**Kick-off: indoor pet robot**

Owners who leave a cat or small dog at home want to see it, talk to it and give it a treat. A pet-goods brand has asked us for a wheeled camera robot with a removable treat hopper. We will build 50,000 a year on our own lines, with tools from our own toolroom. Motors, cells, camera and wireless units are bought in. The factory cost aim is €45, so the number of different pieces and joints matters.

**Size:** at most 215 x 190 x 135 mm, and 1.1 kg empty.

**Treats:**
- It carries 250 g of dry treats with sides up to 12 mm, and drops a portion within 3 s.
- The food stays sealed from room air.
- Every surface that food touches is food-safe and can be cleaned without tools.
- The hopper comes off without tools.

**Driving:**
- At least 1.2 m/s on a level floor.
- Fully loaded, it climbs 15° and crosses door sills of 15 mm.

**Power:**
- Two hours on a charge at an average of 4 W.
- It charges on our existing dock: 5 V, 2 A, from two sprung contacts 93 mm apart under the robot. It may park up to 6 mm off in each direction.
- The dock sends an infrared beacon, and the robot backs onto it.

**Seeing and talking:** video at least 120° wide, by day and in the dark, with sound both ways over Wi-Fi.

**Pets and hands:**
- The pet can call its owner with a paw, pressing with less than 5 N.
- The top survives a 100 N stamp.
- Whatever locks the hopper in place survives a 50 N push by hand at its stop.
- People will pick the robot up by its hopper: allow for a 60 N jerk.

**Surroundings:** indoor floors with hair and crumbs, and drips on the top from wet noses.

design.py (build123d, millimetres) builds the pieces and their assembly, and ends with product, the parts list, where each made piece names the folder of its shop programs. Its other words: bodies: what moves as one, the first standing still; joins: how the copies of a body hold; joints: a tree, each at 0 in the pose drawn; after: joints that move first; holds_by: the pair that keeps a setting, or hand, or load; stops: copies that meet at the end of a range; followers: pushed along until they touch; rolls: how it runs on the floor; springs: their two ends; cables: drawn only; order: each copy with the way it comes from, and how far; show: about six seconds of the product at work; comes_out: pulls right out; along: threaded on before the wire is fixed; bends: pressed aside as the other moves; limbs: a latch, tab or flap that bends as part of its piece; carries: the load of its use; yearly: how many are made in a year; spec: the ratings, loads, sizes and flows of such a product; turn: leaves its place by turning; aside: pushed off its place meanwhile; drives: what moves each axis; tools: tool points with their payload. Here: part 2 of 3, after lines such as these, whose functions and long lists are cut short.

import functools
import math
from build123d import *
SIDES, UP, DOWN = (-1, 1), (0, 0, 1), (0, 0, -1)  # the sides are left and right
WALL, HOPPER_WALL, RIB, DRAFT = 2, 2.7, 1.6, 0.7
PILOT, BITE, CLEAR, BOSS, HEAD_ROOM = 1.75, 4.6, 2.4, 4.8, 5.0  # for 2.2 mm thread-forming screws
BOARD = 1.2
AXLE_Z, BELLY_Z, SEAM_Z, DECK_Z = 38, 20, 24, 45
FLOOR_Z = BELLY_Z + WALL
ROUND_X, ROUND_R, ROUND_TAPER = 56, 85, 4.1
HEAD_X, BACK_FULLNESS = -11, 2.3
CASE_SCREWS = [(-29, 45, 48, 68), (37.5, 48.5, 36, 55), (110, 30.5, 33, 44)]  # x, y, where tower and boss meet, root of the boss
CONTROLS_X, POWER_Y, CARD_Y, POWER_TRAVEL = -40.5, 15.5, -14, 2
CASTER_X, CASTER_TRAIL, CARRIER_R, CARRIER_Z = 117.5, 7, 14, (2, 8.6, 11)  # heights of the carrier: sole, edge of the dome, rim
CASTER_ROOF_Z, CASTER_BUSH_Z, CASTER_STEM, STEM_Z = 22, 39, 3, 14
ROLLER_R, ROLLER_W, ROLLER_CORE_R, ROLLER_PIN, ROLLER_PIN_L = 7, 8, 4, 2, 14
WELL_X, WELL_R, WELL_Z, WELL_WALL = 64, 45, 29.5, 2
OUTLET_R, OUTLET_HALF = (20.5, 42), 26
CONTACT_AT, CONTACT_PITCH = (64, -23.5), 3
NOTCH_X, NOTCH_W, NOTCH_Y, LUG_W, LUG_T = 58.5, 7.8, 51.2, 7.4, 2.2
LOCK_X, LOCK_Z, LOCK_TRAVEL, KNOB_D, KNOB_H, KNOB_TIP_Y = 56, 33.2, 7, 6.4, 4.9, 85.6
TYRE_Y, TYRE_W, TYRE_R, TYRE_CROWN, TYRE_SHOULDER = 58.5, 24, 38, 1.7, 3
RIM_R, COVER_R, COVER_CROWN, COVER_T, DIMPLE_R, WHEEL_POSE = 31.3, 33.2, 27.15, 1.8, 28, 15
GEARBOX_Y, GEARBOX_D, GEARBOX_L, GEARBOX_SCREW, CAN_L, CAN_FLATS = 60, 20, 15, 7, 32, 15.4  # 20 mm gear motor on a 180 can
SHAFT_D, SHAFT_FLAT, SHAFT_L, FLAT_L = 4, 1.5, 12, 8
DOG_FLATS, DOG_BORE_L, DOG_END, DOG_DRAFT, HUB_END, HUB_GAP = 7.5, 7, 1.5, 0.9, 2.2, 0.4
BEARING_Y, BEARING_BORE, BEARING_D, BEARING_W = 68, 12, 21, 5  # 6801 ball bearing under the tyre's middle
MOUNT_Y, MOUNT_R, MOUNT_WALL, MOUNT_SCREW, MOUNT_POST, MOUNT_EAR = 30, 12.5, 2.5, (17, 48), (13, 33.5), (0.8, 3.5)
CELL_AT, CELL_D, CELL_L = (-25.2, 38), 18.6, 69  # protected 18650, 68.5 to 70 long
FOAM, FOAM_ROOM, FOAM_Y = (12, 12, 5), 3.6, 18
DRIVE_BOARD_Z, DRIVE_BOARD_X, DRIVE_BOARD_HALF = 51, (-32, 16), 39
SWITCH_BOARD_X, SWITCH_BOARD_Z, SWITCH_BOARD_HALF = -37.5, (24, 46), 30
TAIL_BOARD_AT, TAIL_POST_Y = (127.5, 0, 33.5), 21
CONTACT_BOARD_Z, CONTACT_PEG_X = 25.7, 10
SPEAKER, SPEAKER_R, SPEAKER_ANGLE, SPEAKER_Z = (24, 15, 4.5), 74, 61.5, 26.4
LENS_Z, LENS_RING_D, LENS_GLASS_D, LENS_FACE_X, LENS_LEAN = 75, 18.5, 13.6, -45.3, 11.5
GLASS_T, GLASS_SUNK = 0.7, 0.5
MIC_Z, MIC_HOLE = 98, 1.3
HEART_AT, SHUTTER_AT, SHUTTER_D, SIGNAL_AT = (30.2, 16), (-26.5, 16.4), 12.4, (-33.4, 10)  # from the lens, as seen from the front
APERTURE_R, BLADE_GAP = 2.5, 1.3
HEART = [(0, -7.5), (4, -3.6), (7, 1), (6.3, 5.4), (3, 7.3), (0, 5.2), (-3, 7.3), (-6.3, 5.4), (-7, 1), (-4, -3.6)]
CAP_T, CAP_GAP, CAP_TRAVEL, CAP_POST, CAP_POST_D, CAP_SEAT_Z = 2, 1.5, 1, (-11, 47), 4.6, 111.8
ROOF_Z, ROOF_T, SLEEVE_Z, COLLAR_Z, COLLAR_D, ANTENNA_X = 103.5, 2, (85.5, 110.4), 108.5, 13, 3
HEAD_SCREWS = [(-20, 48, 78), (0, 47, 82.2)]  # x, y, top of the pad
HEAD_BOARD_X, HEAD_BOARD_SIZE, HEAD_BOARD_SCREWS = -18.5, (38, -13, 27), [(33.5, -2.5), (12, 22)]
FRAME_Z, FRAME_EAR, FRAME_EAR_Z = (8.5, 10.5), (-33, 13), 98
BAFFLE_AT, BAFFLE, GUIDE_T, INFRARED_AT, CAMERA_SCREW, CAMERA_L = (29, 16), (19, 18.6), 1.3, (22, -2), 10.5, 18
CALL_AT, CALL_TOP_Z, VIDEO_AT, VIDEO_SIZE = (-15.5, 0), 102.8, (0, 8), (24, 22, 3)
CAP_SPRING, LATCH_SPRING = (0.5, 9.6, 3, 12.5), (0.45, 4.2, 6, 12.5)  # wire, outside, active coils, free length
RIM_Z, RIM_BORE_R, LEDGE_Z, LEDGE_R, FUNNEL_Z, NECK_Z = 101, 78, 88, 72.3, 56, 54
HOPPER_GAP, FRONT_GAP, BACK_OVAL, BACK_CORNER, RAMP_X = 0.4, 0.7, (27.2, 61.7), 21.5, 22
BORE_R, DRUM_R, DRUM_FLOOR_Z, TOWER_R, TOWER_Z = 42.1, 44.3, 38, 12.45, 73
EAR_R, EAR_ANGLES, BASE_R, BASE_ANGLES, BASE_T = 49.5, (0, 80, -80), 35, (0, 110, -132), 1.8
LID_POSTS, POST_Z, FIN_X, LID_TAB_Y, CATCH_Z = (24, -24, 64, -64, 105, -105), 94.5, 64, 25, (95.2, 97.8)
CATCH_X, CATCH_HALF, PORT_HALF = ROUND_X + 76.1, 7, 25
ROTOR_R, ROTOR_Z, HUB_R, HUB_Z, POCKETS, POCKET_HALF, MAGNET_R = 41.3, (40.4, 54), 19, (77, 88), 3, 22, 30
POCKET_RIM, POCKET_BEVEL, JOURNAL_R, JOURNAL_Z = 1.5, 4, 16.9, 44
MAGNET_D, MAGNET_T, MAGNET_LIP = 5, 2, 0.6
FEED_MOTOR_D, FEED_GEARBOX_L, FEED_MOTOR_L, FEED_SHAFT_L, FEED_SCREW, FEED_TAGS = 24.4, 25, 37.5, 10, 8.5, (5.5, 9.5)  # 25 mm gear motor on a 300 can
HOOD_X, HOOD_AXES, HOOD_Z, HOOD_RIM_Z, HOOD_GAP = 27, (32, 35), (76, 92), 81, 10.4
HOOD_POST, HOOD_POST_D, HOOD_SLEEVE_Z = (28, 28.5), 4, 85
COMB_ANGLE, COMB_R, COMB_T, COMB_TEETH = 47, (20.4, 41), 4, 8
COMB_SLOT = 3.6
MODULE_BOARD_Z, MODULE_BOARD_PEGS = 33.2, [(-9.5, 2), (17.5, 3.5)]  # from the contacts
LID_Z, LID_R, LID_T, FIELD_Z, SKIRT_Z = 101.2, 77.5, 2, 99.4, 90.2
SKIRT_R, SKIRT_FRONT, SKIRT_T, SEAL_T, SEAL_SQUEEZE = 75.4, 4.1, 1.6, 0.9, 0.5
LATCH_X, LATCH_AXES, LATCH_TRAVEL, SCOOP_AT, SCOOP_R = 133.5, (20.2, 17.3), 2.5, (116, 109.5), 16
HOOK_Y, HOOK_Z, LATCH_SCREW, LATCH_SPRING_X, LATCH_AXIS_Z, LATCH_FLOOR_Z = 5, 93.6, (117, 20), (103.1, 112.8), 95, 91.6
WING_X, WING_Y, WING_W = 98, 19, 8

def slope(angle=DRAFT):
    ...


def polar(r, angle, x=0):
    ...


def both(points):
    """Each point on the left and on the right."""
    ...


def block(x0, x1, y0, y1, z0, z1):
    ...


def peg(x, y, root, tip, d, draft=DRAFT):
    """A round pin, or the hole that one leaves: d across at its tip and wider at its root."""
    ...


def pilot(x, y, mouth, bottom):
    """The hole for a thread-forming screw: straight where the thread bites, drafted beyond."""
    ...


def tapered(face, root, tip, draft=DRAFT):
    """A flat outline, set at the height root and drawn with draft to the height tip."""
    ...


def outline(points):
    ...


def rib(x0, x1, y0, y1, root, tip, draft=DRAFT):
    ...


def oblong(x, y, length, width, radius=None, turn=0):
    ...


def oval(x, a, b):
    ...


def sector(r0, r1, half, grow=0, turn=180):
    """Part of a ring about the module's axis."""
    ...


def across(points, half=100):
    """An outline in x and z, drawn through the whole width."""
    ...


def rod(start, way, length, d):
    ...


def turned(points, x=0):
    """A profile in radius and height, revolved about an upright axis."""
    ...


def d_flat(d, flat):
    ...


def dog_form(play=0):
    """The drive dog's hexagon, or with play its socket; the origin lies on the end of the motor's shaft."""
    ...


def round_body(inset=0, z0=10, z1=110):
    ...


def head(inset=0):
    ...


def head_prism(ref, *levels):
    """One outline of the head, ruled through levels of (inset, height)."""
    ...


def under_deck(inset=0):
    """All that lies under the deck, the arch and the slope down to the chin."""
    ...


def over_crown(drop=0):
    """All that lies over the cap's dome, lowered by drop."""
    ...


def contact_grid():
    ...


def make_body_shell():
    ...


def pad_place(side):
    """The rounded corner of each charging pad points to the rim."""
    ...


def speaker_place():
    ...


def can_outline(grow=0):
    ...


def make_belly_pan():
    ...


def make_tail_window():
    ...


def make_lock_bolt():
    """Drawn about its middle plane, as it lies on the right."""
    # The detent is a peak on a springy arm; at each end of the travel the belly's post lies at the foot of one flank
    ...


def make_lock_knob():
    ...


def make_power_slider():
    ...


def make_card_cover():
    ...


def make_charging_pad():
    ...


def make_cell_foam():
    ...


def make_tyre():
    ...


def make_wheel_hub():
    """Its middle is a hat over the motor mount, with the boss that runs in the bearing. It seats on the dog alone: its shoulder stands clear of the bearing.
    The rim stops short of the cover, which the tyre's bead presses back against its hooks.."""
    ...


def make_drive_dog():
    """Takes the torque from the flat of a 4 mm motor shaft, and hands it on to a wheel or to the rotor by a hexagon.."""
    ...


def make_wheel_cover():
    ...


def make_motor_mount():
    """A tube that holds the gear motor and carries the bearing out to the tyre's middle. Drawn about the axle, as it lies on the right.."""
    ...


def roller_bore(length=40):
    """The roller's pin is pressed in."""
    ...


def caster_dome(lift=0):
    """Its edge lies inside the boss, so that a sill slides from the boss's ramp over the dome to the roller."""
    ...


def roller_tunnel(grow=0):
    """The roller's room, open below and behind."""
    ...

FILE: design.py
def make_caster_carrier():
    sole, _, rim = CARRIER_Z
    with BuildPart() as p:
        add(peg(0, 0, 1, rim, 2 * CARRIER_R + 2))
        add(caster_dome(2.1) & peg(0, 0, rim, sole, 2 * CARRIER_R - 3.8), mode=Mode.SUBTRACT)
        # Housing of the roller, seats of its pin, and a rib to the front
        add([roller_tunnel(1.8), rib(CASTER_TRAIL - 2.4, CASTER_TRAIL + 2.4, -11.5, 11.5, sole, rim - 1), rib(1 - CARRIER_R, 0, -0.8, 0.8, sole, rim)])
        add(caster_dome(), mode=Mode.INTERSECT)
        # Boss of the stem, and its thrust collar
        add([peg(0, 0, sole + 1.5, CASTER_ROOF_Z - 0.6, CASTER_STEM + 4), peg(0, 0, CASTER_ROOF_Z - 1, CASTER_ROOF_Z, CASTER_STEM + 2.2, 0)])
        add([roller_tunnel(), roller_bore(), peg(0, 0, CASTER_ROOF_Z, STEM_Z, CASTER_STEM - 0.06, 0)], mode=Mode.SUBTRACT)
    return p.part


def stem_profile():
    r, head_r, under = CASTER_STEM / 2, CASTER_STEM / 2 + 1, CASTER_BUSH_Z + 0.3
    return [(0, STEM_Z), (r - 0.3, STEM_Z), (r, STEM_Z + 0.6), (r, under - 0.15), (r + 0.15, under), (head_r, under), (head_r, under + 0.7), (head_r - 0.3, under + 1), (0, under + 1)]


def make_caster_stem():
    """Runs greased in the belly's bush."""
    with BuildPart() as p:
        add(turned(stem_profile()))
    return p.part


def make_roller_core():
    half = ROLLER_W / 2
    with BuildPart() as p:
        side = [(ROLLER_PIN / 2 + 0.15, half), (ROLLER_CORE_R - 1, half), (ROLLER_CORE_R - 0.9, 1.3), (ROLLER_CORE_R + 0.3, 1)]
        add(turned([(ROLLER_PIN / 2 + 0.1, 0)] + side + [(r, -z) for r, z in side[::-1]]))
    return p.part


def make_roller_tread():
    with BuildPart() as p:
        Sphere(ROLLER_R)
        Box(30, 30, ROLLER_W - 0.6, mode=Mode.INTERSECT)
        add([make_roller_core(), peg(0, 0, -10, 10, ROLLER_PIN + 1, 0)], mode=Mode.SUBTRACT)
    return p.part


# Head. Frame, light guides and lens ring are drawn as seen from the front: the origin level with the lens, on the head board's face

FACE = Plane((HEAD_BOARD_X, 0, LENS_Z), x_dir=(0, -1, 0), z_dir=(-1, 0, 0)).location
LENS_FRONT = HEAD_BOARD_X - LENS_FACE_X  # the visor's face, ahead of the head board
LENS = Pos(0, 0, LENS_FRONT) * Rot(-LENS_LEAN, 0, 0)  # camera and glass lean with the face, and are drawn from it
GLASS_Z = -GLASS_SUNK - GLASS_T
CAMERA_Z = GLASS_Z - CAMERA_L


def icon_outlines(side, grow=0):
    """The heart on the left, the shutter and the signal fan on the right."""
    if side < 0:
        size = 1 + grow / 5
        return [outline([(HEART_AT[0] + x * size, HEART_AT[1] + y * size) for x, y in HEART])]
    apex = Vector(*SIGNAL_AT) - Vector(*polar(1.6 * grow, 140))
    fan = [apex] + [apex + Vector(*polar(4 + 2.6 * grow, angle)) for angle in (100, 140, 180)]
    tip = Vector(APERTURE_R, 0) + Vector(*polar(BLADE_GAP - 2 * grow, 90))
    blade = (outline([tip, tip + Vector(*polar(12, 60)), tip + Vector(*polar(12, 120))]) & Face(Wire.make_circle(SHUTTER_D / 2 + grow))).face()
    return [Face(Wire([Edge.make_line(fan[0], fan[1]), Edge.make_three_point_arc(*fan[1:]), Edge.make_line(fan[3], fan[0])])),
            *[blade.moved(Pos(*SHUTTER_AT) * Rot(0, 0, 60 * k + 15)) for k in range(6)]]


def face_openings(out=40):
    """Lens, microphone and icon windows, and the slit under the cap, which drains the visor's roof."""
    holes = [peg(0, 0, out, 20, LENS_RING_D - 0.1, 0.6), peg(0, MIC_Z - LENS_Z, out, 19, MIC_HOLE, 0), block(-4.5, 4.5, ROOF_Z + ROOF_T - 0.3 - LENS_Z, 35, out, 16.5)]
    holes += [tapered(face, out, FRAME_Z[1] + 1, 0) for side in SIDES for face in icon_outlines(side, 0.1)]
    return [hole.moved(FACE) for hole in holes]


def cap_bores():
    return [peg(x, y, SLEEVE_Z[1], SLEEVE_Z[0], CAP_POST_D + 0.4) for x, y in both([CAP_POST])]


def make_visor():
    roof = ROOF_Z + ROOF_T
    with BuildPart() as p:
        add(head())
        add([over_crown(CAP_T + CAP_GAP), under_deck()], mode=Mode.SUBTRACT)
        add(head(WALL) & block(-60, 30, -70, 70, 0, ROOF_Z), mode=Mode.SUBTRACT)
        add(head_prism(112, (WALL + 0.1, roof), (WALL - 0.2, 125)), mode=Mode.SUBTRACT)
        # Bosses to the body and for the frame
        add([peg(x, y, roof - 1, z, BOSS) for x, y, z in both(HEAD_SCREWS + [(*FRAME_EAR, FRAME_EAR_Z)])])
        add([pilot(x, y, z, min(z + 18, roof - 1.2)) for x, y, z in both(HEAD_SCREWS + [(*FRAME_EAR, FRAME_EAR_Z)])], mode=Mode.SUBTRACT)
        # Sleeves for the cap's posts and a collar round its plunger: every hole in the roof stands above the drain
        add([peg(x, y, roof - 1, z, CAP_POST_D + 3.4) for x, y in both([CAP_POST]) for z in SLEEVE_Z] + [peg(*CALL_AT, roof - 1, COLLAR_Z, COLLAR_D)])
        add(cap_bores() + [peg(*CALL_AT, COLLAR_Z, ROOF_Z, COLLAR_D - 4.8)], mode=Mode.SUBTRACT)
        add(face_openings(), mode=Mode.SUBTRACT)
    return p.part


def ribbed_post(x, y, d, tip, seat, reach):
    """A post under the cap, with four ribs that end at the height seat."""
    return peg(x, y, 118, tip, d).fuse(rib(x - reach, x + reach, y - 0.85, y + 0.85, 118, seat), rib(x - 0.85, x + 0.85, y - reach, y + reach, 118, seat)) - over_crown(1)


def make_head_cap():
    with BuildPart() as p:
        add(head_prism(112, (0.2, 100), (0.6, 125)))
        add(over_crown(), mode=Mode.SUBTRACT)
        fillet(p.faces().sort_by(Axis.Z)[-1].edges(), 1.1)
        add(over_crown(CAP_T), mode=Mode.INTERSECT)
        # Skirt, two webs, greased guide posts with spring seats, and the call switch's plunger, in a ring that stops on the visor's collar
        skirt = head_prism(112, (WALL + 0.7, 100), (WALL + 0.3, 125)) - head_prism(112, (WALL + 1.7, 99), (WALL + 2.1, 126))
        add((skirt & over_crown(CAP_T + 3)) - over_crown(1))
        for web in (rib(-45, 20, -0.75, 0.75, 119, 104), rib(CALL_AT[0] - 0.75, CALL_AT[0] + 0.75, -39, 39, 119, 104)):
            add((web & head_prism(112, (WALL + 1.2, 100), (WALL + 1.2, 125)) & over_crown(CAP_T + 3.3)) - over_crown(1))
        for x, y in both([CAP_POST]):
            add(ribbed_post(x, y, CAP_POST_D, SLEEVE_Z[0], CAP_SEAT_Z, 5.2))
            add(pilot(x, y, SLEEVE_Z[0], SLEEVE_Z[0] + 16), mode=Mode.SUBTRACT)
        stop = COLLAR_Z + CAP_TRAVEL
        add([ribbed_post(*CALL_AT, 3.2, CALL_TOP_Z, seat, reach) for seat, reach in ((stop, COLLAR_D / 2 - 1), (ROOF_Z + CAP_TRAVEL, 3.5))])
        add(peg(*CALL_AT, 119, stop, COLLAR_D - 0.4) - peg(*CALL_AT, stop, 119, COLLAR_D - 3.8) - over_crown(1))
    return p.part


def head_frame(drilled):
    back, front = FRAME_Z
    top, ear = ROOF_Z - LENS_Z - 0.1, FRAME_EAR_Z - LENS_Z
    with BuildPart() as p:
        with BuildSketch(Plane.XY.offset(back)) as plate:
            Polygon((-37.5, -10), (37.5, -10), (37.5, 2), (41, 4), (41, top), (-41, top), (-41, 4), (-37.5, 2), align=None)
            fillet(plate.vertices(), 2)
        extrude(amount=front - back)
        for side in SIDES:
            # Light baffles, with a seat for each light guide, and holes for the infrared lamps
            x, y = side * BAFFLE_AT[0], BAFFLE_AT[1]
            add(tapered(oblong(x, y, BAFFLE[0] + 1.4, BAFFLE[1] + 1.4, 2), back, 1.5))
            add([tapered(oblong(x, y, BAFFLE[0] - 1.6, BAFFLE[1] - 1.6, 1), 1, front), tapered(oblong(x, y, *BAFFLE, 1.5), front, front - 1.2, 0),
                 peg(side * INFRARED_AT[0], INFRARED_AT[1], back, front, 5.4, 0)], mode=Mode.SUBTRACT)
            # Bosses for the board and the camera, ears to the visor
            for x, y in HEAD_BOARD_SCREWS:
                add(peg(side * x, y, back, 0, BOSS))
                add(pilot(side * x, y, 0, back), mode=Mode.SUBTRACT)
            x, y, _ = (LENS * Pos(side * CAMERA_SCREW, 0, CAMERA_Z + BITE / 2)).position
            add([peg(x, y, root, tip, BOSS + 0.6) for root, tip in ((back, back - 2), (front, front + 1.7))])
            x, reach = side * FRAME_EAR[1], HEAD_BOARD_X - FRAME_EAR[0]
            add(rib(x - 3.6, x + 3.6, ear - 2.05, ear + 0.05, front, reach + 2.6))
            add([rod((x, ear - 3, reach), (0, 1, 0), 4, CLEAR), block(x - CLEAR / 2, x + CLEAR / 2, ear - 3, ear + 1, reach, reach + 4)], mode=Mode.SUBTRACT)
        # The camera's leaning seat. Its screw holes are cored as cones from both ends and then drilled through
        add(block(-13.5, 13.5, -9.5, 9.5, CAMERA_Z - 3, CAMERA_Z).moved(LENS), mode=Mode.SUBTRACT)
        holes = [peg(0, 0, -1, 6, PILOT, 0)] if drilled else [peg(0, 0, mouth, tip, 1, LENS_LEAN + 1) for mouth, tip in ((-1, 1.5), (6, 3))]
        add([hole.moved(LENS * Pos(side * CAMERA_SCREW, 0, CAMERA_Z)) for hole in holes for side in SIDES], mode=Mode.SUBTRACT)
        # Microphone tube and the notch for the lens holder
        add(peg(0, MIC_Z - LENS_Z, front, front + 6, 8.4))
        add([peg(0, MIC_Z - LENS_Z, front + 7, front + 3, 6, 0), peg(0, MIC_Z - LENS_Z, front + 4, back - 1, 4.4), rib(-7.3, 7.3, -11, 4.3, back - 1, front + 3, 1)], mode=Mode.SUBTRACT)
    return p.part


def make_head_frame():
    return head_frame(True)


def guide_box(side, inset=0):
    """The body of a light guide, which lies against the back of the visor."""
    length, width = (size - 0.4 - 2 * inset for size in BAFFLE)
    return tapered(oblong(-side * BAFFLE_AT[0], BAFFLE_AT[1], length, width, 2 - inset), FRAME_Z[1] - 1.1 - inset, 30) & head(WALL + inset).moved(FACE.inverse())


def light_guide(side):
    """A closed face carries the icons; glued to the visor all round them, it seals their windows."""
    with BuildPart() as p:
        add([tapered(face, FRAME_Z[1], 30, 0) for face in icon_outlines(side)])
        add(head().moved(FACE.inverse()), mode=Mode.INTERSECT)
        add(guide_box(side))
        add(guide_box(side, GUIDE_T), mode=Mode.SUBTRACT)
    return p.part


def make_heart_light():
    return light_guide(-1)


def make_shutter_light():
    return light_guide(1)


def make_lens_ring():
    """It enters the visor level. Its bore leans with the camera and flares both ways from the glass's seat; the shallow funnel lies outside the camera's view."""
    outer, seat, back, flare = LENS_RING_D / 2, LENS_GLASS_D / 2 + 0.05, GLASS_Z - 2, slope(LENS_LEAN + 1)
    with BuildPart() as p:
        add(peg(0, 0, LENS_FRONT + 3, LENS_FRONT - 6, 2 * outer - 0.15, 0.6))
        add(turned([(6.25 + 2 * flare, back), (2 * outer, back), (2 * outer, 0), (seat + 1.5, 0), (seat + GLASS_T * flare, -GLASS_SUNK), (seat, GLASS_Z), (6.25, GLASS_Z)]).moved(LENS),
            mode=Mode.INTERSECT)
        chamfer(p.faces().filter_by(GeomType.PLANE).sort_by(Axis.Z)[0].outer_wire().edges(), 0.4)
    return p.part


def make_mic_boot():
    with BuildPart() as p:
        add(turned([(1.85, 0), (3.15, 0), (3.15, 4.6), (1.6, 7.1), (0.75, 7.1), (0.75, 3), (1.85, 3)]))
    return p.part


# Treat module

def head_back(gap):
    """The back of the head as three arcs, grown by gap."""
    (back, half), small = BACK_OVAL, BACK_CORNER
    large = ((half - small) ** 2 / (back - small) + back + small) / 2
    turn = math.degrees(math.atan2(half - small, large - back))
    with BuildSketch() as s:
        with BuildLine():
            CenterArc((HEAD_X + back - large, 0), large + gap, -turn, 2 * turn)
            corners = [CenterArc((HEAD_X, side * (half - small)), small + gap, side * turn, side * (90 - turn)) @ 1 for side in SIDES]
            Polyline(corners[0], corners[0] - (40, 0), corners[1] - (40, 0), corners[1])
        make_face()
    return s.sketch.face()


def behind_head(gap, z0, z1, draft=DRAFT):
    """What the head takes out of the module: its outline grown by gap at z0, and by the draft on the way to z1."""
    return tapered(head_back(gap + abs(z1 - z0) * slope(draft)), z1, z0, draft)


def crescent(r, gap, root, tip, draft=DRAFT):
    """The module's plan, r round and gap behind the head at the height root, narrowing toward the height tip."""
    past = math.copysign(0.2, tip - root)
    return peg(ROUND_X, 0, root, tip, 2 * (r - abs(tip - root) * slope(draft)), draft) - behind_head(gap - 0.2 * slope(draft), root - past, tip + past, draft)


def under_ramp(drop=0):
    """All under the 45 degree floor that carries the treats over the arch."""
    x = RAMP_X - drop * math.sqrt(2)
    return across([(x - 20, LEDGE_Z + 20), (x + 60, LEDGE_Z - 60), (-60, LEDGE_Z - 60), (-60, LEDGE_Z + 20)])


def bowl(grow=0):
    """The funnel and its neck."""
    rings = [(WELL_X, BORE_R - 1, FUNNEL_Z - 1), (ROUND_X - 0.2, LEDGE_R + 1, LEDGE_Z + 1)]
    funnel = Solid.make_loft([Wire.make_circle(r + 1.35 * grow, Plane((x, 0, z), x_dir=(-1, 0, 0))) for x, r, z in rings], ruled=True)
    return (funnel - under_ramp(grow)).fuse(peg(WELL_X, 0, LEDGE_Z + 1, NECK_Z, 2 * (BORE_R + grow)))


def hopper_room(inset=HOPPER_WALL):
    """The hollow between skirt and funnel."""
    return round_body(inset, 30, LEDGE_Z - inset) - behind_head(FRONT_GAP + inset - 0.6, 25, 105) - bowl(inset)


def tab_slots():
    return [block(0, 21, y - 4.3, y + 4.3, *CATCH_Z) for y in (-LID_TAB_Y, LID_TAB_Y)]


def under_catch():
    """The room under the latch's catch. It runs down through the ledge, outside the seal, so that the mould's core forms it."""
    root, shut_off = LEDGE_Z - 10, 3
    lean = (CATCH_Z[1] - root) * slope(shut_off)
    return rib(CATCH_X - lean, 160, -CATCH_HALF - lean, CATCH_HALF + lean, root, CATCH_Z[1], shut_off) & peg(ROUND_X, 0, root - 1, CATCH_Z[1] + 1, 2 * RIM_BORE_R + 0.2)


def make_hopper():
    with BuildPart() as p:
        add(round_body(0, 30, RIM_Z))
        add([behind_head(FRONT_GAP - 0.6, 25, 105), under_deck(-HOPPER_GAP)], mode=Mode.SUBTRACT)
        add(hopper_room(), mode=Mode.SUBTRACT)
        add(rib(5, 22, -20, 20, 60, LEDGE_Z - HOPPER_WALL), mode=Mode.SUBTRACT)
        add(peg(WELL_X, 0, LEDGE_Z - 1, NECK_Z, 2 * (BORE_R + HOPPER_WALL)))
        add([bowl(), crescent(RIM_BORE_R, FRONT_GAP + 2, RIM_Z + 1, LEDGE_Z)], mode=Mode.SUBTRACT)
        # Posts that carry the lid, and two fins
        add([rib(RIM_BORE_R - 1.7, RIM_BORE_R + 0.8, -1.2, 1.2, LEDGE_Z - 1, POST_Z).rotate(Axis.Z, a).moved(Pos(ROUND_X, 0)) for a in LID_POSTS])
        for side in SIDES:
            fin = Solid.extrude(outline([(FIN_X - 2, side * y, z) for y, z in ((70.5, 92), (54, 80), (52, 63), (70.8, 84))]), (4, 0, 0))
            add(fin & rib(FIN_X - 1, FIN_X + 1, -90, 90, 60, 95) & bowl(1).fuse(block(0, 140, -80, 80, LEDGE_Z, 95)))
        # Bosses for the drum, and posts that the hood is pushed onto
        for a in EAR_ANGLES:
            add(peg(*polar(EAR_R, a, WELL_X), 70, NECK_Z - 0.8, BOSS) - bowl(1))
            add(pilot(*polar(EAR_R, a, WELL_X), NECK_Z - 1, NECK_Z + 5.2), mode=Mode.SUBTRACT)
        r, tip = HOOD_POST_D / 2 + 0.04, HOOD_Z[1] - WALL
        add([turned([(0, 75), (r + 0.15, 75), (r, HOOD_SLEEVE_Z), (r, tip - 0.6), (r - 0.4, tip), (0, tip)]).moved(Pos(x, y)) - under_ramp(1) for x, y in both([HOOD_POST])])
        add(tab_slots(), mode=Mode.SUBTRACT)
        # The latch's catch, with a lead-in
        add(across([(CATCH_X + x, CATCH_Z[1] + z) for x, z in ((0, 0), (0.55, 1.3), (2.5, 1.3), (2.5, 0))], CATCH_HALF))
        add(under_catch(), mode=Mode.SUBTRACT)
    return p.part


def outlet_wall(grow, root, tip):
    return tapered(sector(*OUTLET_R, PORT_HALF, grow), root, tip)


def module_board_pegs():
    return [(CONTACT_AT[0] + x, CONTACT_AT[1] + y) for x, y in MODULE_BOARD_PEGS]


def lug_strip(z0, z1, grow=0):
    return block(NOTCH_X - LUG_W / 2 - grow, NOTCH_X + LUG_W / 2 + grow, -100, 100, z0, z1)


def lugs():
    """The two lugs for the lock bolts, each on a pad of the drum's wall and braced by two gussets."""
    top = WELL_Z + LUG_T
    plate = tapered(oblong(NOTCH_X, 0, LUG_W, 2 * NOTCH_Y - 0.6, 1.5), top, WELL_Z, 0)
    pad = peg(WELL_X, 0, WELL_Z, NECK_Z, 2 * DRUM_R + 0.2) & lug_strip(WELL_Z, NECK_Z)
    wedge = Solid.extrude(outline([(50, y, z) for y, z in ((-47, top), (47, top), (43, top + 12), (-43, top + 12))]), (20, 0, 0))
    gussets = [rib(x - 0.8, x + 0.8, -50, 50, top, top + 12) & wedge for x in (NOTCH_X - 2.4, NOTCH_X + 2.4)]
    return plate.fuse(pad, *gussets) - peg(WELL_X, 0, 20, 60, 2 * BORE_R + 0.4, 0)


def make_drum():
    foot, floor, deck = WELL_Z + BASE_T, DRUM_FLOOR_Z, DRUM_FLOOR_Z + 2
    with BuildPart() as p:
        # The step at the tower's foot is the rotor's journal
        add(turned([(3.6, TOWER_Z), (TOWER_R - 0.1, TOWER_Z), (TOWER_R + 0.3, JOURNAL_Z - 2), (JOURNAL_R - 2, JOURNAL_Z - 2), (JOURNAL_R - 1.9, floor), (BORE_R - 0.2, floor),
                    (BORE_R - 0.1, foot), (DRUM_R - 0.3, foot), (DRUM_R, NECK_Z), (BORE_R, NECK_Z), (BORE_R - 0.2, deck), (JOURNAL_R + 0.1, deck), (JOURNAL_R + 0.05, JOURNAL_Z - 0.8),
                    (JOURNAL_R - 0.7, JOURNAL_Z), (TOWER_R + 2.3, JOURNAL_Z), (TOWER_R + 1.9, TOWER_Z + 2), (3.6, TOWER_Z + 2)], WELL_X))
        add(outlet_wall(RIB, floor + 1, foot) & peg(WELL_X, 0, 20, 50, 2 * BORE_R + 1, 0))
        add(tapered(sector(OUTLET_R[0], BORE_R - 0.5, PORT_HALF), foot - 1, deck + 1), mode=Mode.SUBTRACT)
        add(lugs())
        # Ears to the hopper, bosses for the base, pegs for the board, holes for the motor
        for a in EAR_ANGLES:
            x, y = polar(EAR_R, a, WELL_X)
            add(tapered(oblong(*polar(EAR_R - 3.5, a, WELL_X), 15, 8, turn=a), NECK_Z, NECK_Z - 2.8, 0) - peg(WELL_X, 0, 40, 60, 2 * BORE_R + 1, 0))
            add([peg(x, y, NECK_Z + 1, NECK_Z - 0.8, BOSS + 0.3, 0), peg(x, y, NECK_Z, NECK_Z - 4, CLEAR, 0)], mode=Mode.SUBTRACT)
        add([peg(*polar(BASE_R, a, WELL_X), floor + 1, MODULE_BOARD_Z, BOSS) for a in BASE_ANGLES])
        add([pilot(*polar(BASE_R, a, WELL_X), MODULE_BOARD_Z, floor + 0.8) for a in BASE_ANGLES], mode=Mode.SUBTRACT)
        for x, y in module_board_pegs():
            add([peg(x, y, floor + 1, MODULE_BOARD_Z + BOARD, 3.4), peg(x, y, floor, MODULE_BOARD_Z + 0.1, 1.9, 0)])
        add([peg(WELL_X + side * FEED_SCREW, 0, TOWER_Z - 1, TOWER_Z + 3, 3.2, 0) for side in SIDES], mode=Mode.SUBTRACT)
    return p.part

def make_drum_base():
    top = WELL_Z + BASE_T
    with BuildPart() as p:
        add(peg(WELL_X, 0, top, WELL_Z, 2 * (DRUM_R - 0.35)))
        chamfer(p.edges().sort_by(Axis.Z)[0], 0.6)
        # Notches for the drum's lugs, and the port
        add(lug_strip(WELL_Z, top, 0.25) - peg(WELL_X, 0, 20, 60, 2 * BORE_R - 0.2, 0), mode=Mode.SUBTRACT)
        add(tapered(sector(OUTLET_R[0], BORE_R - 0.5, PORT_HALF, 0.1), WELL_Z - 1, top + 1, 0), mode=Mode.SUBTRACT)
        # Locating rim, screw pockets, posts under the board and holes for the spring pins
        add([peg(x, y, top, MODULE_BOARD_Z, 3.4) for x, y in module_board_pegs()])
        add(tapered(sector(BORE_R - 1.7, BORE_R - 0.3, 70, turn=0), top, top + 1.5, 0))
        for a in BASE_ANGLES:
            x, y = polar(BASE_R, a, WELL_X)
            add(peg(x, y, top, MODULE_BOARD_Z, HEAD_ROOM + 2.8, 0))
            add([peg(x, y, WELL_Z - 1, WELL_Z + 2.1, HEAD_ROOM, 0), peg(x, y, WELL_Z, MODULE_BOARD_Z + 1, CLEAR, 0)], mode=Mode.SUBTRACT)
        add([peg(CONTACT_AT[0] + x, CONTACT_AT[1] + y, WELL_Z - 1, top + 1, 1.9, 0) for x, y in contact_grid()], mode=Mode.SUBTRACT)
    return p.part


def rotor_hub(inset=0):
    """Outside, it is widest where the pockets are narrowest."""
    foot, knee, top = ROTOR_Z[0] - inset, ROTOR_Z[1] - POCKET_BEVEL, HUB_Z[1] - 1.15 * inset
    return turned([(0, foot), (HUB_R + (0.2 - inset if inset else -0.1), foot), (HUB_R + 0.05 - inset, knee), (HUB_R - 0.25 - inset, HUB_Z[0] - 0.6 * inset), (3.5, top), (0, top)], WELL_X)


def pocket(inset=0):
    """A pocket is closed all round and widens downward. Its bevelled edges lift a treat that stands proud instead of clamping it."""
    def wedge(grow):
        apex = WELL_X - grow / math.sin(math.radians(POCKET_HALF))
        return outline([(apex, 0), polar(90, -POCKET_HALF, apex), polar(90, POCKET_HALF, apex)])

    (low, high), outer = ROTOR_Z, ROTOR_R - 0.2 - POCKET_RIM
    knee = high - POCKET_BEVEL - 0.4 * inset
    lean, lower_end = (knee - low + 3) * slope(1), low - 3
    bevel = tapered(wedge(inset + high + 1 - knee), high + 1, knee, 45)
    if inset:
        return bevel.fuse(tapered(wedge(inset), knee, lower_end))
    rim = turned([(12, lower_end), (outer + lean, lower_end), (outer, knee), (outer + 0.05, high - 1.5), (outer + 0.9, high), (outer + 0.9, high + 1), (12, high + 1)], WELL_X)
    return bevel.fuse(tapered(wedge(lean), lower_end, knee, 1)) & rim


def rotor_body(inset=0):
    """Disc with its pockets, and hub. One land covers the outlet."""
    low, high = ROTOR_Z
    disc = peg(WELL_X, 0, low - inset, high - inset, 2 * (ROTOR_R - 0.2 - inset))
    return disc.cut(*[pocket(inset).rotate(Axis((WELL_X, 0, 0), UP), 360 * k / POCKETS) for k in range(POCKETS)]), rotor_hub(inset)


def magnet_places():
    return [polar(MAGNET_R, 180 + 360 * k / POCKETS, WELL_X) for k in range(POCKETS)]


def rotor_with_lips(staked):
    """Each index magnet is shut in by a collar that is heat-staked over it, so that none can drop out with the food."""
    low, high = ROTOR_Z
    with BuildPart() as p:
        add(rotor_body())
        fillet([e for e in p.edges().filter_by(GeomType.CIRCLE) if e.center().Z > high + 5], 3)
        lands, hub = rotor_body(2)
        add(lands - peg(WELL_X, 0, high, low - 3, 2 * HUB_R + 0.2), mode=Mode.SUBTRACT)
        add(hub, mode=Mode.SUBTRACT)
        # Socket that lifts off the drive dog for washing, with room for the dog's screw
        shaft_end, mouth = TOWER_Z + FEED_SHAFT_L, TOWER_Z + 4.9
        add(peg(WELL_X, 0, HUB_Z[1] - 2.2, mouth, DOG_FLATS + 4.5))
        add([dog_form(0.25).moved(Pos(WELL_X, 0, shaft_end)), peg(WELL_X, 0, mouth, mouth + 0.8, DOG_FLATS - 0.1, 45), peg(WELL_X, 0, mouth, shaft_end + DOG_END + 1.9, 4.5)], mode=Mode.SUBTRACT)
        # A socket for an index magnet under each land
        lip, collar = MAGNET_D - 1, MAGNET_D + 1.2
        rise = MAGNET_LIP * (MAGNET_D ** 2 - lip ** 2) / (collar ** 2 - MAGNET_D ** 2)
        for x, y in magnet_places():
            add(peg(x, y, high - 1, low, 7.6))
            add([peg(x, y, low - 1, low + MAGNET_LIP + MAGNET_T, MAGNET_D, 0), peg(x, y, low, high - 2, 4)], mode=Mode.SUBTRACT)
            add(Pos(x, y, low) * ring(lip, MAGNET_D, MAGNET_LIP) if staked else Pos(x, y, low - rise) * ring(MAGNET_D, collar, rise))
    return p.part


def make_rotor():
    return rotor_with_lips(True)


def comb_place(side):
    return Pos(WELL_X, 0) * Rot(0, 0, 180 + side * COMB_ANGLE)


def hood_body(inset=0):
    low, high = HOOD_Z
    with BuildPart() as p:
        add(Solid.make_loft([Wire.make_ellipse(HOOD_AXES[0] - inset - lean, HOOD_AXES[1] - inset - lean, Plane((HOOD_X, 0, z), x_dir=(-1, 0, 0)))
                             for z, lean in ((low - inset, 0), (high - inset, 0.4))], ruled=True))
        fillet(p.faces().sort_by(Axis.Z)[-1].edges(), 3 - inset)
        # The hollow front leaves the lid's skirt room to tilt and draw back
        add(behind_head(HOOD_GAP + inset, low - 5, high + 5), mode=Mode.SUBTRACT)
    return p.part


def hood_relief(lift=0):
    """Over the rotor the hood's rim stands higher than two treats can reach."""
    return across([(HOOD_X + 7.5, HOOD_Z[0] - 1 + lift), (HOOD_X + 10, HOOD_RIM_Z + lift), (80, HOOD_RIM_Z + lift), (80, HOOD_Z[0] - 1)])


def make_hood():
    high, (near, far), half = HOOD_Z[1], COMB_R, COMB_SLOT / 2
    with BuildPart() as p:
        add(hood_body())
        add([hood_body(WALL), hood_relief()], mode=Mode.SUBTRACT)
        # A holder for each comb, with a web to the rotor's hub, and two slit sleeves that grip the hopper's posts
        for side in SIDES:
            holder = rib(near - 1.6, far + 1.6, -side * (half + 1.8), side * (half + 4), high - 1, HOOD_RIM_Z).fuse(rib(8, near, -0.8, 0.8, high - 1, HOOD_RIM_Z))
            add(holder.moved(comb_place(side)) & hood_body(1))
        add([peg(x, y, high - 1, HOOD_SLEEVE_Z, HOOD_POST_D + 2.3) for x, y in both([HOOD_POST])])
        add([under_ramp(-0.3), rotor_hub(-1)], mode=Mode.SUBTRACT)
        for side in SIDES:
            slot = [rib(near, far, -half, half, HOOD_RIM_Z, high - WALL), rib(near - 0.6, far + 0.6, -half - 0.6, half + 0.6, HOOD_RIM_Z, HOOD_RIM_Z + 0.8, 45)]
            add([cut.moved(comb_place(side)) for cut in slot], mode=Mode.SUBTRACT)
        for x, y in both([HOOD_POST]):
            add([peg(x, y, HOOD_SLEEVE_Z, HOOD_SLEEVE_Z + 0.3, HOOD_POST_D, 45), peg(x, y, HOOD_RIM_Z, high - WALL, HOOD_POST_D, 0),
                 rib(x + 0.2, x + 1.4, y, y - math.copysign(3.6, y), HOOD_SLEEVE_Z - 1, high - WALL)], mode=Mode.SUBTRACT)
    return p.part


def make_comb():
    """Drawn flat: x along the radius, y upward."""
    (near, far), top, tip = COMB_R, HOOD_Z[1] - 2, ROTOR_Z[1] + 0.8
    pitch = (far - near + 1) / COMB_TEETH
    with BuildPart() as p:
        with BuildSketch():
            Polygon((near, tip), (far, tip), (far, top), (near, top), align=None)
            with Locations(*[(near - 0.5 + pitch * k, tip) for k in range(1, COMB_TEETH)]):
                SlotOverall(38, 1, rotation=90, mode=Mode.SUBTRACT)
        extrude(amount=COMB_T / 2, both=True)
        chamfer(p.edges().filter_by(Axis.X).group_by(Axis.Y)[-1], 0.8)
    return p.part


def latch_outline(grow=0):
    return oval(LATCH_X, LATCH_AXES[0] + grow, LATCH_AXES[1] + grow)


def latch_opening():
    a, b = LATCH_AXES
    return Solid.make_loft([oval(LATCH_X - 1, a + LATCH_TRAVEL - 0.7 + g, b + 0.4 + g).outer_wire().moved(Pos(0, 0, z)) for g, z in ((0.2, SKIRT_Z - 1), (0, LID_Z + 1))], ruled=True)


def make_lid():
    flange, ceiling = LID_Z - LID_T, FIELD_Z - LID_T
    with BuildPart() as p:
        add(crescent(LID_R, FRONT_GAP + 2.6, flange, LID_Z))
        add(crescent(SKIRT_R, SKIRT_FRONT, flange, SKIRT_Z))
        add(crescent(SKIRT_R - SKIRT_T - 0.1, SKIRT_FRONT + SKIRT_T + 0.1, SKIRT_Z - 1, ceiling), mode=Mode.SUBTRACT)
        add(crescent(LID_R - 2.1, FRONT_GAP + 4.6, LID_Z + 0.3, FIELD_Z, 58), mode=Mode.SUBTRACT)
        # Tabs at the front
        for y in (-LID_TAB_Y, LID_TAB_Y):
            strip = block(0, 30, y - 4, y + 4, CATCH_Z[1] - 1.7, flange) & behind_head(SKIRT_FRONT + 0.8, 80, 105, 0)
            add(strip - behind_head(FRONT_GAP + 0.9, 80, 105, 0) - behind_head(FRONT_GAP + 2.7, CATCH_Z[1] - 0.1, 105, 0))
        add(latch_opening(), mode=Mode.SUBTRACT)
        # Feet that stand on the hopper's posts
        add([rib(SKIRT_R - 0.8, LID_R - 0.25, -0.8, 0.8, flange + 0.5, POST_Z).rotate(Axis.Z, a).moved(Pos(ROUND_X, 0)) for a in LID_POSTS])
        # Ribs that hold the hood down
        add([rib(HOOD_X + 6, HOOD_X + 16, y - 0.75, y + 0.75, ceiling + 1, HOOD_Z[1] + 0.3) for y in (-18, 18)])
        # Bosses that guide the latch, and the pocket of its spring
        for x, y in both([LATCH_SCREW]):
            add(peg(x, y, ceiling + 1, LATCH_FLOOR_Z, BOSS - 0.2))
            add(pilot(x, y, LATCH_FLOOR_Z, ceiling), mode=Mode.SUBTRACT)
        x = LATCH_SPRING_X[0]
        add(rib(x - 1.5, x + 3.5, -3.7, 3.7, ceiling + 1, LATCH_AXIS_Z - 2.8))
        add(rib(x - 0.05, x + 5, -2.3, 2.3, LATCH_AXIS_Z - 3, ceiling), mode=Mode.SUBTRACT)
    return p.part


def make_lid_seal():
    """A channel that grips the lid's skirt, and a slanted lip that bends on the hopper's ledge under about 3 N."""
    def plan(inset, root, tip, draft=0):
        return crescent(SKIRT_R - inset, SKIRT_FRONT + inset, root, tip, draft)

    floor, top = SKIRT_Z - SEAL_T, SKIRT_Z + 1.8
    with BuildPart() as p:
        add(plan(-0.75, floor, top) - plan(SKIRT_T + 0.95, floor - 1, top + 1))
        add(plan(0.25, SKIRT_Z, top + 1) - plan(SKIRT_T - 0.05, floor, top + 2), mode=Mode.SUBTRACT)
        add(block(120, 140, 0.15 - LATCH_AXES[1], LATCH_AXES[1] - 0.15, SKIRT_Z, top + 1) & peg(ROUND_X, 0, 80, 99, 2 * SKIRT_R - 2, 0), mode=Mode.SUBTRACT)
        add(plan(-0.6, floor, LEDGE_Z - SEAL_SQUEEZE, 45) - plan(SEAL_T - 0.6, floor, LEDGE_Z - 1, 45))
    return p.part


def scoop(grow=0):
    return rod((SCOOP_AT[0], -30, SCOOP_AT[1]), (0, 1, 0), 60, 2 * (SCOOP_R + grow))


def latch_prism(grow, root, tip):
    lean = abs(tip - root) * slope(1)
    return Solid.make_loft([latch_outline(g).outer_wire().moved(Pos(0, 0, z)) for g, z in ((grow, root), (grow - lean, tip))], ruled=True)


def make_latch():
    ceiling, wall = FIELD_Z - LID_T, 1.6
    with BuildPart() as p:
        add([latch_prism(0, LATCH_AXIS_Z, LID_Z), latch_prism(0, LATCH_AXIS_Z, LATCH_FLOOR_Z)])
        add(scoop(wall).fuse(block(120, 140, -20, 20, LID_Z - 1.8, LID_Z + 1)), mode=Mode.INTERSECT)
        add([rib(123.5, CATCH_X - 0.4, y - 1.4, y + 1.4, LID_Z - 1, HOOK_Z + 0.4) for y in (-HOOK_Y, HOOK_Y)])
        add(peg(ROUND_X, 0, 85, LID_Z + 1, 2 * LID_R - 0.1), mode=Mode.INTERSECT)
        add([tapered(oblong((WING_X + LATCH_SCREW[0]) / 2, side * WING_Y, LATCH_SCREW[0] - WING_X, WING_W, 2), LATCH_AXIS_Z, ceiling - 0.2, 0) for side in SIDES])
        for x, y in both([LATCH_SCREW]):
            add(tapered(oblong(x + 1.2, y * 0.72, 12, abs(y), 2), LATCH_AXIS_Z, ceiling - 0.2, 0))
            add(tapered(oblong(x + LATCH_TRAVEL / 2, y, BOSS + LATCH_TRAVEL + 0.1, BOSS + 0.2), 90, 99, 0), mode=Mode.SUBTRACT)
        add([rod((LATCH_SPRING_X[1], 0, LATCH_AXIS_Z), (1, 0, 0), 1.5, 4.4), rod((LATCH_SPRING_X[1], 0, LATCH_AXIS_Z), (-1, 0, 0), 3, 3)])
        tip, top = CATCH_X + 1.5, CATCH_Z[1] - 0.2
        hook = across([(tip - 4, HOOK_Z), (tip - 1.6, HOOK_Z), (tip, top - 0.2), (tip, top), (tip - 4, top)], 1.3)
        add([hook.moved(Pos(0, y)) for y in (-HOOK_Y, HOOK_Y)])
        # The finger scoop, with a small rib at its deepest
        add(latch_prism(-wall, LID_Z + 0.5, LATCH_FLOOR_Z) & scoop(), mode=Mode.SUBTRACT)
        add(rib(SCOOP_AT[0] - 1.6, SCOOP_AT[0] + 2, -0.6, 0.6, SCOOP_AT[1] - SCOOP_R - 0.5, SCOOP_AT[1] - SCOOP_R + 1.8))
    return p.part


def latch_tray(inset, root, tip):
    return tapered(oblong(116.5, 0, 46 - 2 * inset, 53 - 2 * inset, 6 - inset), root, tip)


def make_latch_cover():
    """A tray that shuts the latch's opening off from the treats."""
    ceiling, inside = FIELD_Z - LID_T, SKIRT_R - SKIRT_T
    with BuildPart() as p:
        add(latch_tray(0, ceiling, SKIRT_Z))
        add(latch_tray(1.4, ceiling + 0.5, LATCH_FLOOR_Z), mode=Mode.SUBTRACT)
        add(turned([(0, 85), (inside - 0.8, 85), (inside - 0.75, SKIRT_Z + 2), (inside - 0.35, SKIRT_Z + 2), (inside - 0.28, 99), (0, 99)], ROUND_X), mode=Mode.INTERSECT)
        # This wall closes the gap in the lid's skirt and backs the seal
        bridge = rib(122, 140, -LATCH_AXES[1], LATCH_AXES[1], SKIRT_Z, HOOK_Z - 0.4) & peg(ROUND_X, 0, 85, 95, 2 * SKIRT_R - 0.3)
        add(bridge - peg(ROUND_X, 0, 99, LATCH_FLOOR_Z, 2 * (SKIRT_R - SKIRT_T)))
        # The latch's wings slide on two rails and on the sleeves of the screws
        add([rib(WING_X - 3.8, LATCH_SCREW[0] - 8, y - 0.7, y + 0.7, SKIRT_Z + 1, LATCH_AXIS_Z - 0.1) for y in (-WING_Y, WING_Y)])
        for x, y in both([LATCH_SCREW]):
            add(peg(x, y, LATCH_FLOOR_Z, LATCH_AXIS_Z - 0.1, BOSS + 2.6))
            add([peg(x, y, ceiling, LATCH_FLOOR_Z, BOSS), peg(x, y, 85, 92, CLEAR, 0)], mode=Mode.SUBTRACT)
    return p.part


# Bare boards

BOARDS = {  # left, right, bottom and top edge; holes as x, y, diameter
    "drive": ((*DRIVE_BOARD_X, -DRIVE_BOARD_HALF, DRIVE_BOARD_HALF), both([(side * MOUNT_POST[0], MOUNT_POST[1], CLEAR) for side in SIDES])),
    "head": ((-HEAD_BOARD_SIZE[0], *HEAD_BOARD_SIZE), [(side * x, y, CLEAR) for x, y in HEAD_BOARD_SCREWS for side in SIDES]),
    "switch": ((-SWITCH_BOARD_HALF, SWITCH_BOARD_HALF, 0, SWITCH_BOARD_Z[1] - SWITCH_BOARD_Z[0]), []),
    "tail": ((-5, 5.5, -TAIL_POST_Y - 3.5, TAIL_POST_Y + 3.5), both([(0, TAIL_POST_Y, CLEAR)])),
    "contact": ((-CONTACT_PEG_X - 3, CONTACT_PEG_X + 3, -15, 7), [(side * CONTACT_PEG_X, 0, 2) for side in SIDES]),
    "module": ((-13, 21, -10.5, 7.5), [(x, y, 2) for x, y in MODULE_BOARD_PEGS]),
}
NOTCHES = {"drive": (7, DRIVE_BOARD_X[1], -4.5, 4.5), "head": (4.5, 7.5, 23.5, HEAD_BOARD_SIZE[2])}  # open, so that leads are laid in with their plugs on
SOCKETS = {  # JST series, where the plug enters, x, y, turn; back and rear are side and top on the board's back; unturned, a side or back socket opens toward -y
    "drive": {"cell": ("VH", "top", -9, 15.5, 180), "left motor": ("XH", "top", 11.5, -14.5, -90), "right motor": ("XH", "top", 11.5, 14.5, 90),
              "dock": ("PH", "top", 2.5, 31.5, 180), "tail": ("SH", "top", 11.5, 27, 0), "module": ("SH", "top", 4.5, -24, 90),
              "speaker": ("GH", "top", 11.7, -27.2, 0), "head": ("GH", "top", 0, -34.8, 180), "switch": ("SH", "top", -28.5, -8, 90)},
    "head": {"drive": ("GH", "rear", 24, 9.5, 90), "card": ("SH", "rear", -24, 9.5, -90), "microphone": ("SH", "rear", 19, 22.5, 0)},
    "switch": {"card": ("SH", "side", -12, 17.8, 180), "drive": ("SH", "side", 1.5, 17.8, 180)},
    "tail": {"drive": ("SH", "side", -1, 13.5, -90)},
    "contact": {"drive": ("SH", "back", -8.8, -8.7, -90)},
    "module": {"motor": ("SH", "side", 9, 3.3, 180)},
}
SOCKET_HEIGHTS = {"VH": 10.9, "XH": 6.8, "PH": 5.7, "GH": 3.6, "SH": 2.9}
CAMERA_SOCKET, ANTENNA_SOCKET = (0, -7.7), (-18, 19.5)


def board_outline(name):
    x0, x1, y0, y1 = BOARDS[name][0]
    with BuildSketch() as s:
        Polygon((x0, y0), (x1, y0), (x1, y1), (x0, y1), align=None)
        if name in NOTCHES:
            x0, x1, y0, y1 = NOTCHES[name]
            Polygon((x0, y0), (x1, y0), (x1, y1), (x0, y1), align=None, mode=Mode.SUBTRACT)
        fillet(s.vertices(), 1.2 if name in NOTCHES else 1.5)
    return s.sketch.face()


def board(name):
    with BuildPart() as p:
        with BuildSketch():
            add(board_outline(name))
            for x, y, d in BOARDS[name][1]:
                with Locations((x, y)):
                    Circle(d / 2, mode=Mode.SUBTRACT)
        extrude(amount=BOARD)
    return p.part


def make_drive_board():
    return board("drive")


def make_head_board():
    return board("head")


def make_switch_board():
    return board("switch")


def make_tail_board():
    return board("tail")


def make_contact_board():
    return board("contact")


def make_module_board():
    return board("module")


# Springs

def coil(spring, length):
    with BuildPart() as p:
        with BuildSketch():
            Circle(spring[1] / 2)
            Circle(spring[1] / 2 - spring[0], mode=Mode.SUBTRACT)
        extrude(amount=length)
    return p.part


def make_cap_spring():
    return coil(CAP_SPRING, CAP_SEAT_Z - ROOF_Z - ROOF_T)


def make_latch_spring():
    return coil(LATCH_SPRING, LATCH_SPRING_X[1] - LATCH_SPRING_X[0])


# Bought parts

def pan_screw(d, length, head_d, head_h, point):
    with BuildPart() as p:
        add(turned([(0, -length), (d * (0.09 if point > 1 else 0.38), -length), (d / 2, point - length), (d / 2, 0), (head_d / 2, 0), (head_d / 2, 0.55 * head_h), (head_d / 3, head_h), (0, head_h)]))
        with Locations((0, 0, head_h)):
            Box(d, d / 4, 0.8 * head_h, mode=Mode.SUBTRACT)
            Box(d / 4, d, 0.8 * head_h, mode=Mode.SUBTRACT)
    return p.part


def ring(bore, outside, width):
    with BuildPart() as p:
        add(turned([(bore / 2, 0), (outside / 2, 0), (outside / 2, width), (bore / 2, width)]))
    return p.part


def make_wheel_motor():
    """Gearbox, can, encoder board and magnet cap; the shaft points along +z."""
    tail = -GEARBOX_L - CAN_L
    with BuildPart() as p:
        add([peg(0, 0, -GEARBOX_L, 0, GEARBOX_D, 0), peg(0, 0, 0, 0.4, 7, 0), tapered(can_outline(), tail, -GEARBOX_L, 0),
             peg(0, 0, tail - 1, tail, 6, 0), tapered(can_outline(-0.3), tail - 2.2, tail - 1, 0), peg(0, 0, tail - 6, tail - 2.2, 12, 0), block(-1, 3, 6.5, 9.5, tail - 6, tail - 2.2)])
        add([peg(0, 0, -5, 1, SHAFT_D + 0.06, 0)] + [peg(side * GEARBOX_SCREW, 0, 0, -4.5, 2.5, 0) for side in SIDES], mode=Mode.SUBTRACT)
    return p.part


def motor_shaft(length):
    """With a flat, and tapped M2 in its end."""
    with BuildPart() as p:
        add([peg(0, 0, -4.9, length - FLAT_L, SHAFT_D, 0), tapered(d_flat(SHAFT_D, SHAFT_FLAT), length - FLAT_L, length, 0)])
        add(peg(0, 0, length, length - 6, 2, 0), mode=Mode.SUBTRACT)
    return p.part


def make_feed_motor():
    with BuildPart() as p:
        add([peg(0, 0, -FEED_GEARBOX_L, 0, FEED_MOTOR_D, 0), peg(0, 0, -FEED_MOTOR_L, -FEED_GEARBOX_L, FEED_MOTOR_D - 0.4, 0), peg(0, 0, 0, 2, 7, 0)])
        add([block(x - 0.9, x + 0.9, -0.2, 0.2, -FEED_MOTOR_L - 2, -FEED_MOTOR_L) for x in FEED_TAGS])
        add([peg(0, 0, -5, 3, SHAFT_D + 0.06, 0)] + [peg(side * FEED_SCREW, 0, 0, -5, 3, 0) for side in SIDES], mode=Mode.SUBTRACT)
    return p.part


def make_cell():
    with BuildPart() as p:
        Cylinder(CELL_D / 2, CELL_L)
        fillet(p.edges().filter_by(GeomType.CIRCLE), 1)
    return p.part


def make_speaker():
    length, height, deep = SPEAKER
    with BuildPart() as p:
        add(block(-length / 2, length / 2, 0, deep, 0, height))
        with BuildSketch(Plane.XZ.offset(-deep)):
            with Locations((0, height / 2)):
                SlotOverall(length - 4, height - 4)
        extrude(amount=0.6, mode=Mode.SUBTRACT)
    return p.part


def make_camera():
    """Sensor board, M12 holder and lens."""
    with BuildPart() as p:
        add([block(-13, 13, -9, 9, CAMERA_Z - 1, CAMERA_Z), block(-7, 7, -7, 7, CAMERA_Z, CAMERA_Z + 7.5)])
        add(turned([(0, CAMERA_Z + 7.5), (7, CAMERA_Z + 7.5), (7, GLASS_Z - 2), (6, GLASS_Z - 2), (6, GLASS_Z - 0.3), (5.2, GLASS_Z - 0.3), (3, GLASS_Z - 1.2), (1.8, GLASS_Z - 0.6), (0, GLASS_Z - 0.3)]))
        add([peg(side * CAMERA_SCREW, 0, CAMERA_Z - 1, CAMERA_Z, CLEAR, 0) for side in SIDES], mode=Mode.SUBTRACT)
    return p.part


def make_infrared_lamp():
    """On its spacer it stands through the frame, where nothing narrows its beam."""
    back = FRAME_Z[0] - 0.2
    with BuildPart() as p:
        add(turned([(0, 0), (2.5, 0), (2.5, back - 1), (2.9, back - 1), (2.9, back), (2.45, back), (2.45, back + 4.6), (0, back + 4.6)]))
        fillet(p.edges().sort_by(Axis.Z)[-1], 2)
    return p.part


def solid_part(*solids):
    with BuildPart() as p:
        add(solids)
    return p.part


def make_heat_sink():
    with BuildPart() as p:
        add(block(-10, 10, -10, 10, 0, 6))
        with Locations((0, 0, 4)), GridLocations(3.15, 0, 6, 1):
            Box(2.1, 20, 5, mode=Mode.SUBTRACT)
    return p.part


def contact_pins(plate, d, z0, z1):
    return solid_part(block(-3, 3, -6, 6, *plate), *[peg(x, y, z0, z1, d, 0) for x, y in contact_grid()])


def facing(point, way):
    """The place of a screw: its head bears at the point and looks that way."""
    return Plane(point, z_dir=way).location


TURNS = [Rot(0, 0, 0), Rot(0, 0, 180)]  # the right drive is the left one turned round
POSE = Rot(0, 0, WHEEL_POSE)


def on_axle(y):
    return [turn * Plane((0, -y, AXLE_Z), x_dir=(1, 0, 0), z_dir=(0, -1, 0)).location for turn in TURNS]


if __name__ == "__main__":
    screw, long = (pan_screw(2.2, length, 4.2, 1.83, 1.76) for length in (6.5, 9.5))
    tyre, hub, cover, mount, dog, bolt, knob = make_tyre(), make_wheel_hub(), make_wheel_cover(), make_motor_mount(), make_drive_dog(), make_lock_bolt(), make_lock_knob()
    pad, comb, foam, cap_spring = make_charging_pad(), make_comb(), make_cell_foam(), make_cap_spring()
    motor, shaft, lamp, magnet = make_wheel_motor(), motor_shaft(SHAFT_L), make_infrared_lamp(), solid_part(peg(0, 0, 0, MAGNET_T, MAGNET_D, 0))
    inner_ring, outer_ring, washer = ring(BEARING_BORE, 14.9, BEARING_W), ring(15, BEARING_D, BEARING_W), ring(3.2, 7, 0.5)
    hub_screw, gearbox_screw, feed_screw = pan_screw(2, 8, 4, 1.6, 0.24), pan_screw(2.5, 6, 5, 2.1, 0.3), pan_screw(3, 6, 5.6, 2.4, 0.36)
    feed_shaft_end = Pos(WELL_X, 0, TOWER_Z + FEED_SHAFT_L)
    foam_places = [*[Pos(CELL_AT[0], side * FOAM_Y, DRIVE_BOARD_Z - FOAM[2]) for side in SIDES], Pos(CELL_AT[0], -CELL_L / 2 - FOAM_ROOM, CELL_AT[1]) * Rot(-90, 0, 0)]
    roller = Pos(CASTER_X + CASTER_TRAIL, 0, ROLLER_R) * Rot(90, 0, 0)
    head_back_face = FACE * Pos(*VIDEO_AT, -BOARD) * Rot(0, 180, 0)
    power = Pos(CONTROLS_X, POWER_Y, FLOOR_Z)
    assembly = Compound(children=[
        Location() * make_belly_pan(),  # Belly pan-1
        Location() * make_body_shell(),  # Body shell-1
        *[facing((x, y, meet - 2), DOWN) * long for x, y, meet, _ in both(CASE_SCREWS)],  # Case screw
        Location() * make_tail_window(),  # Tail window-1
        *[pad_place(side) * pad for side in SIDES],  # Charging pad
        Pos(CONTROLS_X, CARD_Y, BELLY_Z + 1) * make_card_cover(),  # Card cover-1
        power * make_power_slider(),  # Power slider-1
        power * solid_part(block(-1.8, 1.8, -5.5, 3.5, 4.3, 7.8) - block(-0.8, 0.8, -2.8, 0.8, 4, 5.6)),  # Power switch-1
        power * solid_part(block(-0.75, 0.75, -0.75, 0.75, 1.6, 5.5)),  # Power switch lever-1
        Plane((SWITCH_BOARD_X, 0, SWITCH_BOARD_Z[0]), x_dir=(0, -1, 0), z_dir=(-1, 0, 0)).location * make_switch_board(),  # Switch board-1
        Pos(CELL_AT[0], 0, CELL_AT[1]) * Rot(90, 0, 0) * make_cell(),  # Cell-1
        *[place * foam for place in foam_places],  # Cell foam
        Pos(0, 0, DRIVE_BOARD_Z) * make_drive_board(),  # Drive board-1
        *[Pos(side * MOUNT_POST[0], y, DRIVE_BOARD_Z + BOARD) * screw for _, y in both([MOUNT_POST]) for side in SIDES],  # Drive board screw
        Pos(*TAIL_BOARD_AT) * make_tail_board(),  # Tail board-1
        *[Pos(TAIL_BOARD_AT[0], side * TAIL_POST_Y, TAIL_BOARD_AT[2] + BOARD) * screw for side in SIDES],  # Tail board screw
        Pos(*CONTACT_AT, CONTACT_BOARD_Z) * make_contact_board(),  # Contact board-1
        Pos(*CONTACT_AT, 0) * contact_pins((CONTACT_BOARD_Z + BOARD, WELL_Z - WELL_WALL), 1.9, WELL_Z - WELL_WALL, WELL_Z),  # Contact block-1
        speaker_place() * Pos(0, 0, SPEAKER_Z) * make_speaker(),  # Speaker-1
        *[Pos(0, 0, LOCK_Z) * Rot(roll, 0, 0) * bolt for roll in (180, 0)],  # Lock bolt
        *[facing((LOCK_X, side * KNOB_TIP_Y, LOCK_Z), (0, side, 0)) * knob for side in SIDES],  # Lock knob
        *[place * motor for place in on_axle(GEARBOX_Y)],  # Wheel motor
        *[place * POSE * shaft for place in on_axle(GEARBOX_Y)],  # Wheel motor shaft
        *[place * inner_ring for place in on_axle(BEARING_Y)],  # Bearing inner ring
        *[place * outer_ring for place in on_axle(BEARING_Y)],  # Bearing outer ring
        *[turn * Pos(0, 0, AXLE_Z) * mount for turn in TURNS[::-1]],  # Motor mount
        *[place * Pos(side * GEARBOX_SCREW, 0) * gearbox_screw for place in on_axle(GEARBOX_Y + MOUNT_WALL) for side in SIDES],  # Gearbox screw
        *[Pos(side * MOUNT_SCREW[0], y, AXLE_Z + MOUNT_EAR[1]) * long for _, y in both([MOUNT_SCREW]) for side in SIDES],  # Mount screw
        *[place * dog for place in (*[axle * POSE for axle in on_axle(GEARBOX_Y + SHAFT_L)], feed_shaft_end)],  # Drive dog
        *[place * POSE * hub for place in on_axle(TYRE_Y)],  # Wheel hub
        *[place * POSE * tyre for place in on_axle(TYRE_Y)],  # Tyre
        *[place * POSE * cover for place in on_axle(TYRE_Y)],  # Wheel cover
        *[place * hub_screw for place in on_axle(GEARBOX_Y + SHAFT_L + DOG_END + HUB_END)],  # Hub screw
        Pos(CASTER_X, 0, 0) * make_caster_carrier(),  # Caster carrier-1
        Pos(CASTER_X, 0, 0) * make_caster_stem(),  # Caster stem-1
        roller * Pos(0, 0, -ROLLER_PIN_L / 2) * solid_part(peg(0, 0, 0, ROLLER_PIN_L, ROLLER_PIN, 0)),  # Roller pin-1
        roller * make_roller_core(),  # Roller core-1
        roller * make_roller_tread(),  # Roller tread-1
        Location() * make_visor(),  # Visor-1
        *[facing((x, y, top - 2), DOWN) * long for x, y, top in both(HEAD_SCREWS)],  # Head screw
        FACE * make_head_frame(),  # Head frame-1
        *[facing((x, y, FRAME_EAR_Z - 2), DOWN) * screw for x, y in both([FRAME_EAR])],  # Frame screw
        FACE * make_heart_light(),  # Heart light-1
        FACE * make_shutter_light(),  # Shutter light-1
        FACE * LENS * make_camera(),  # Camera-1
        *[FACE * LENS * facing((side * CAMERA_SCREW, 0, CAMERA_Z - 1), DOWN) * screw for side in SIDES],  # Camera screw
        FACE * make_lens_ring(),  # Lens ring-1
        FACE * LENS * Pos(0, 0, GLASS_Z) * solid_part(peg(0, 0, 0, GLASS_T, LENS_GLASS_D, 0)),  # Lens glass-1
        FACE * Pos(0, MIC_Z - LENS_Z, FRAME_Z[1] + 3) * make_mic_boot(),  # Mic boot-1

        FACE * Pos(0, MIC_Z - LENS_Z, FRAME_Z[1] + 3.3) * solid_part(peg(0, 0, 0, 2.7, 4, 0)),  # Microphone-1
        FACE * Pos(0, 0, -BOARD) * make_head_board(),  # Head board-1
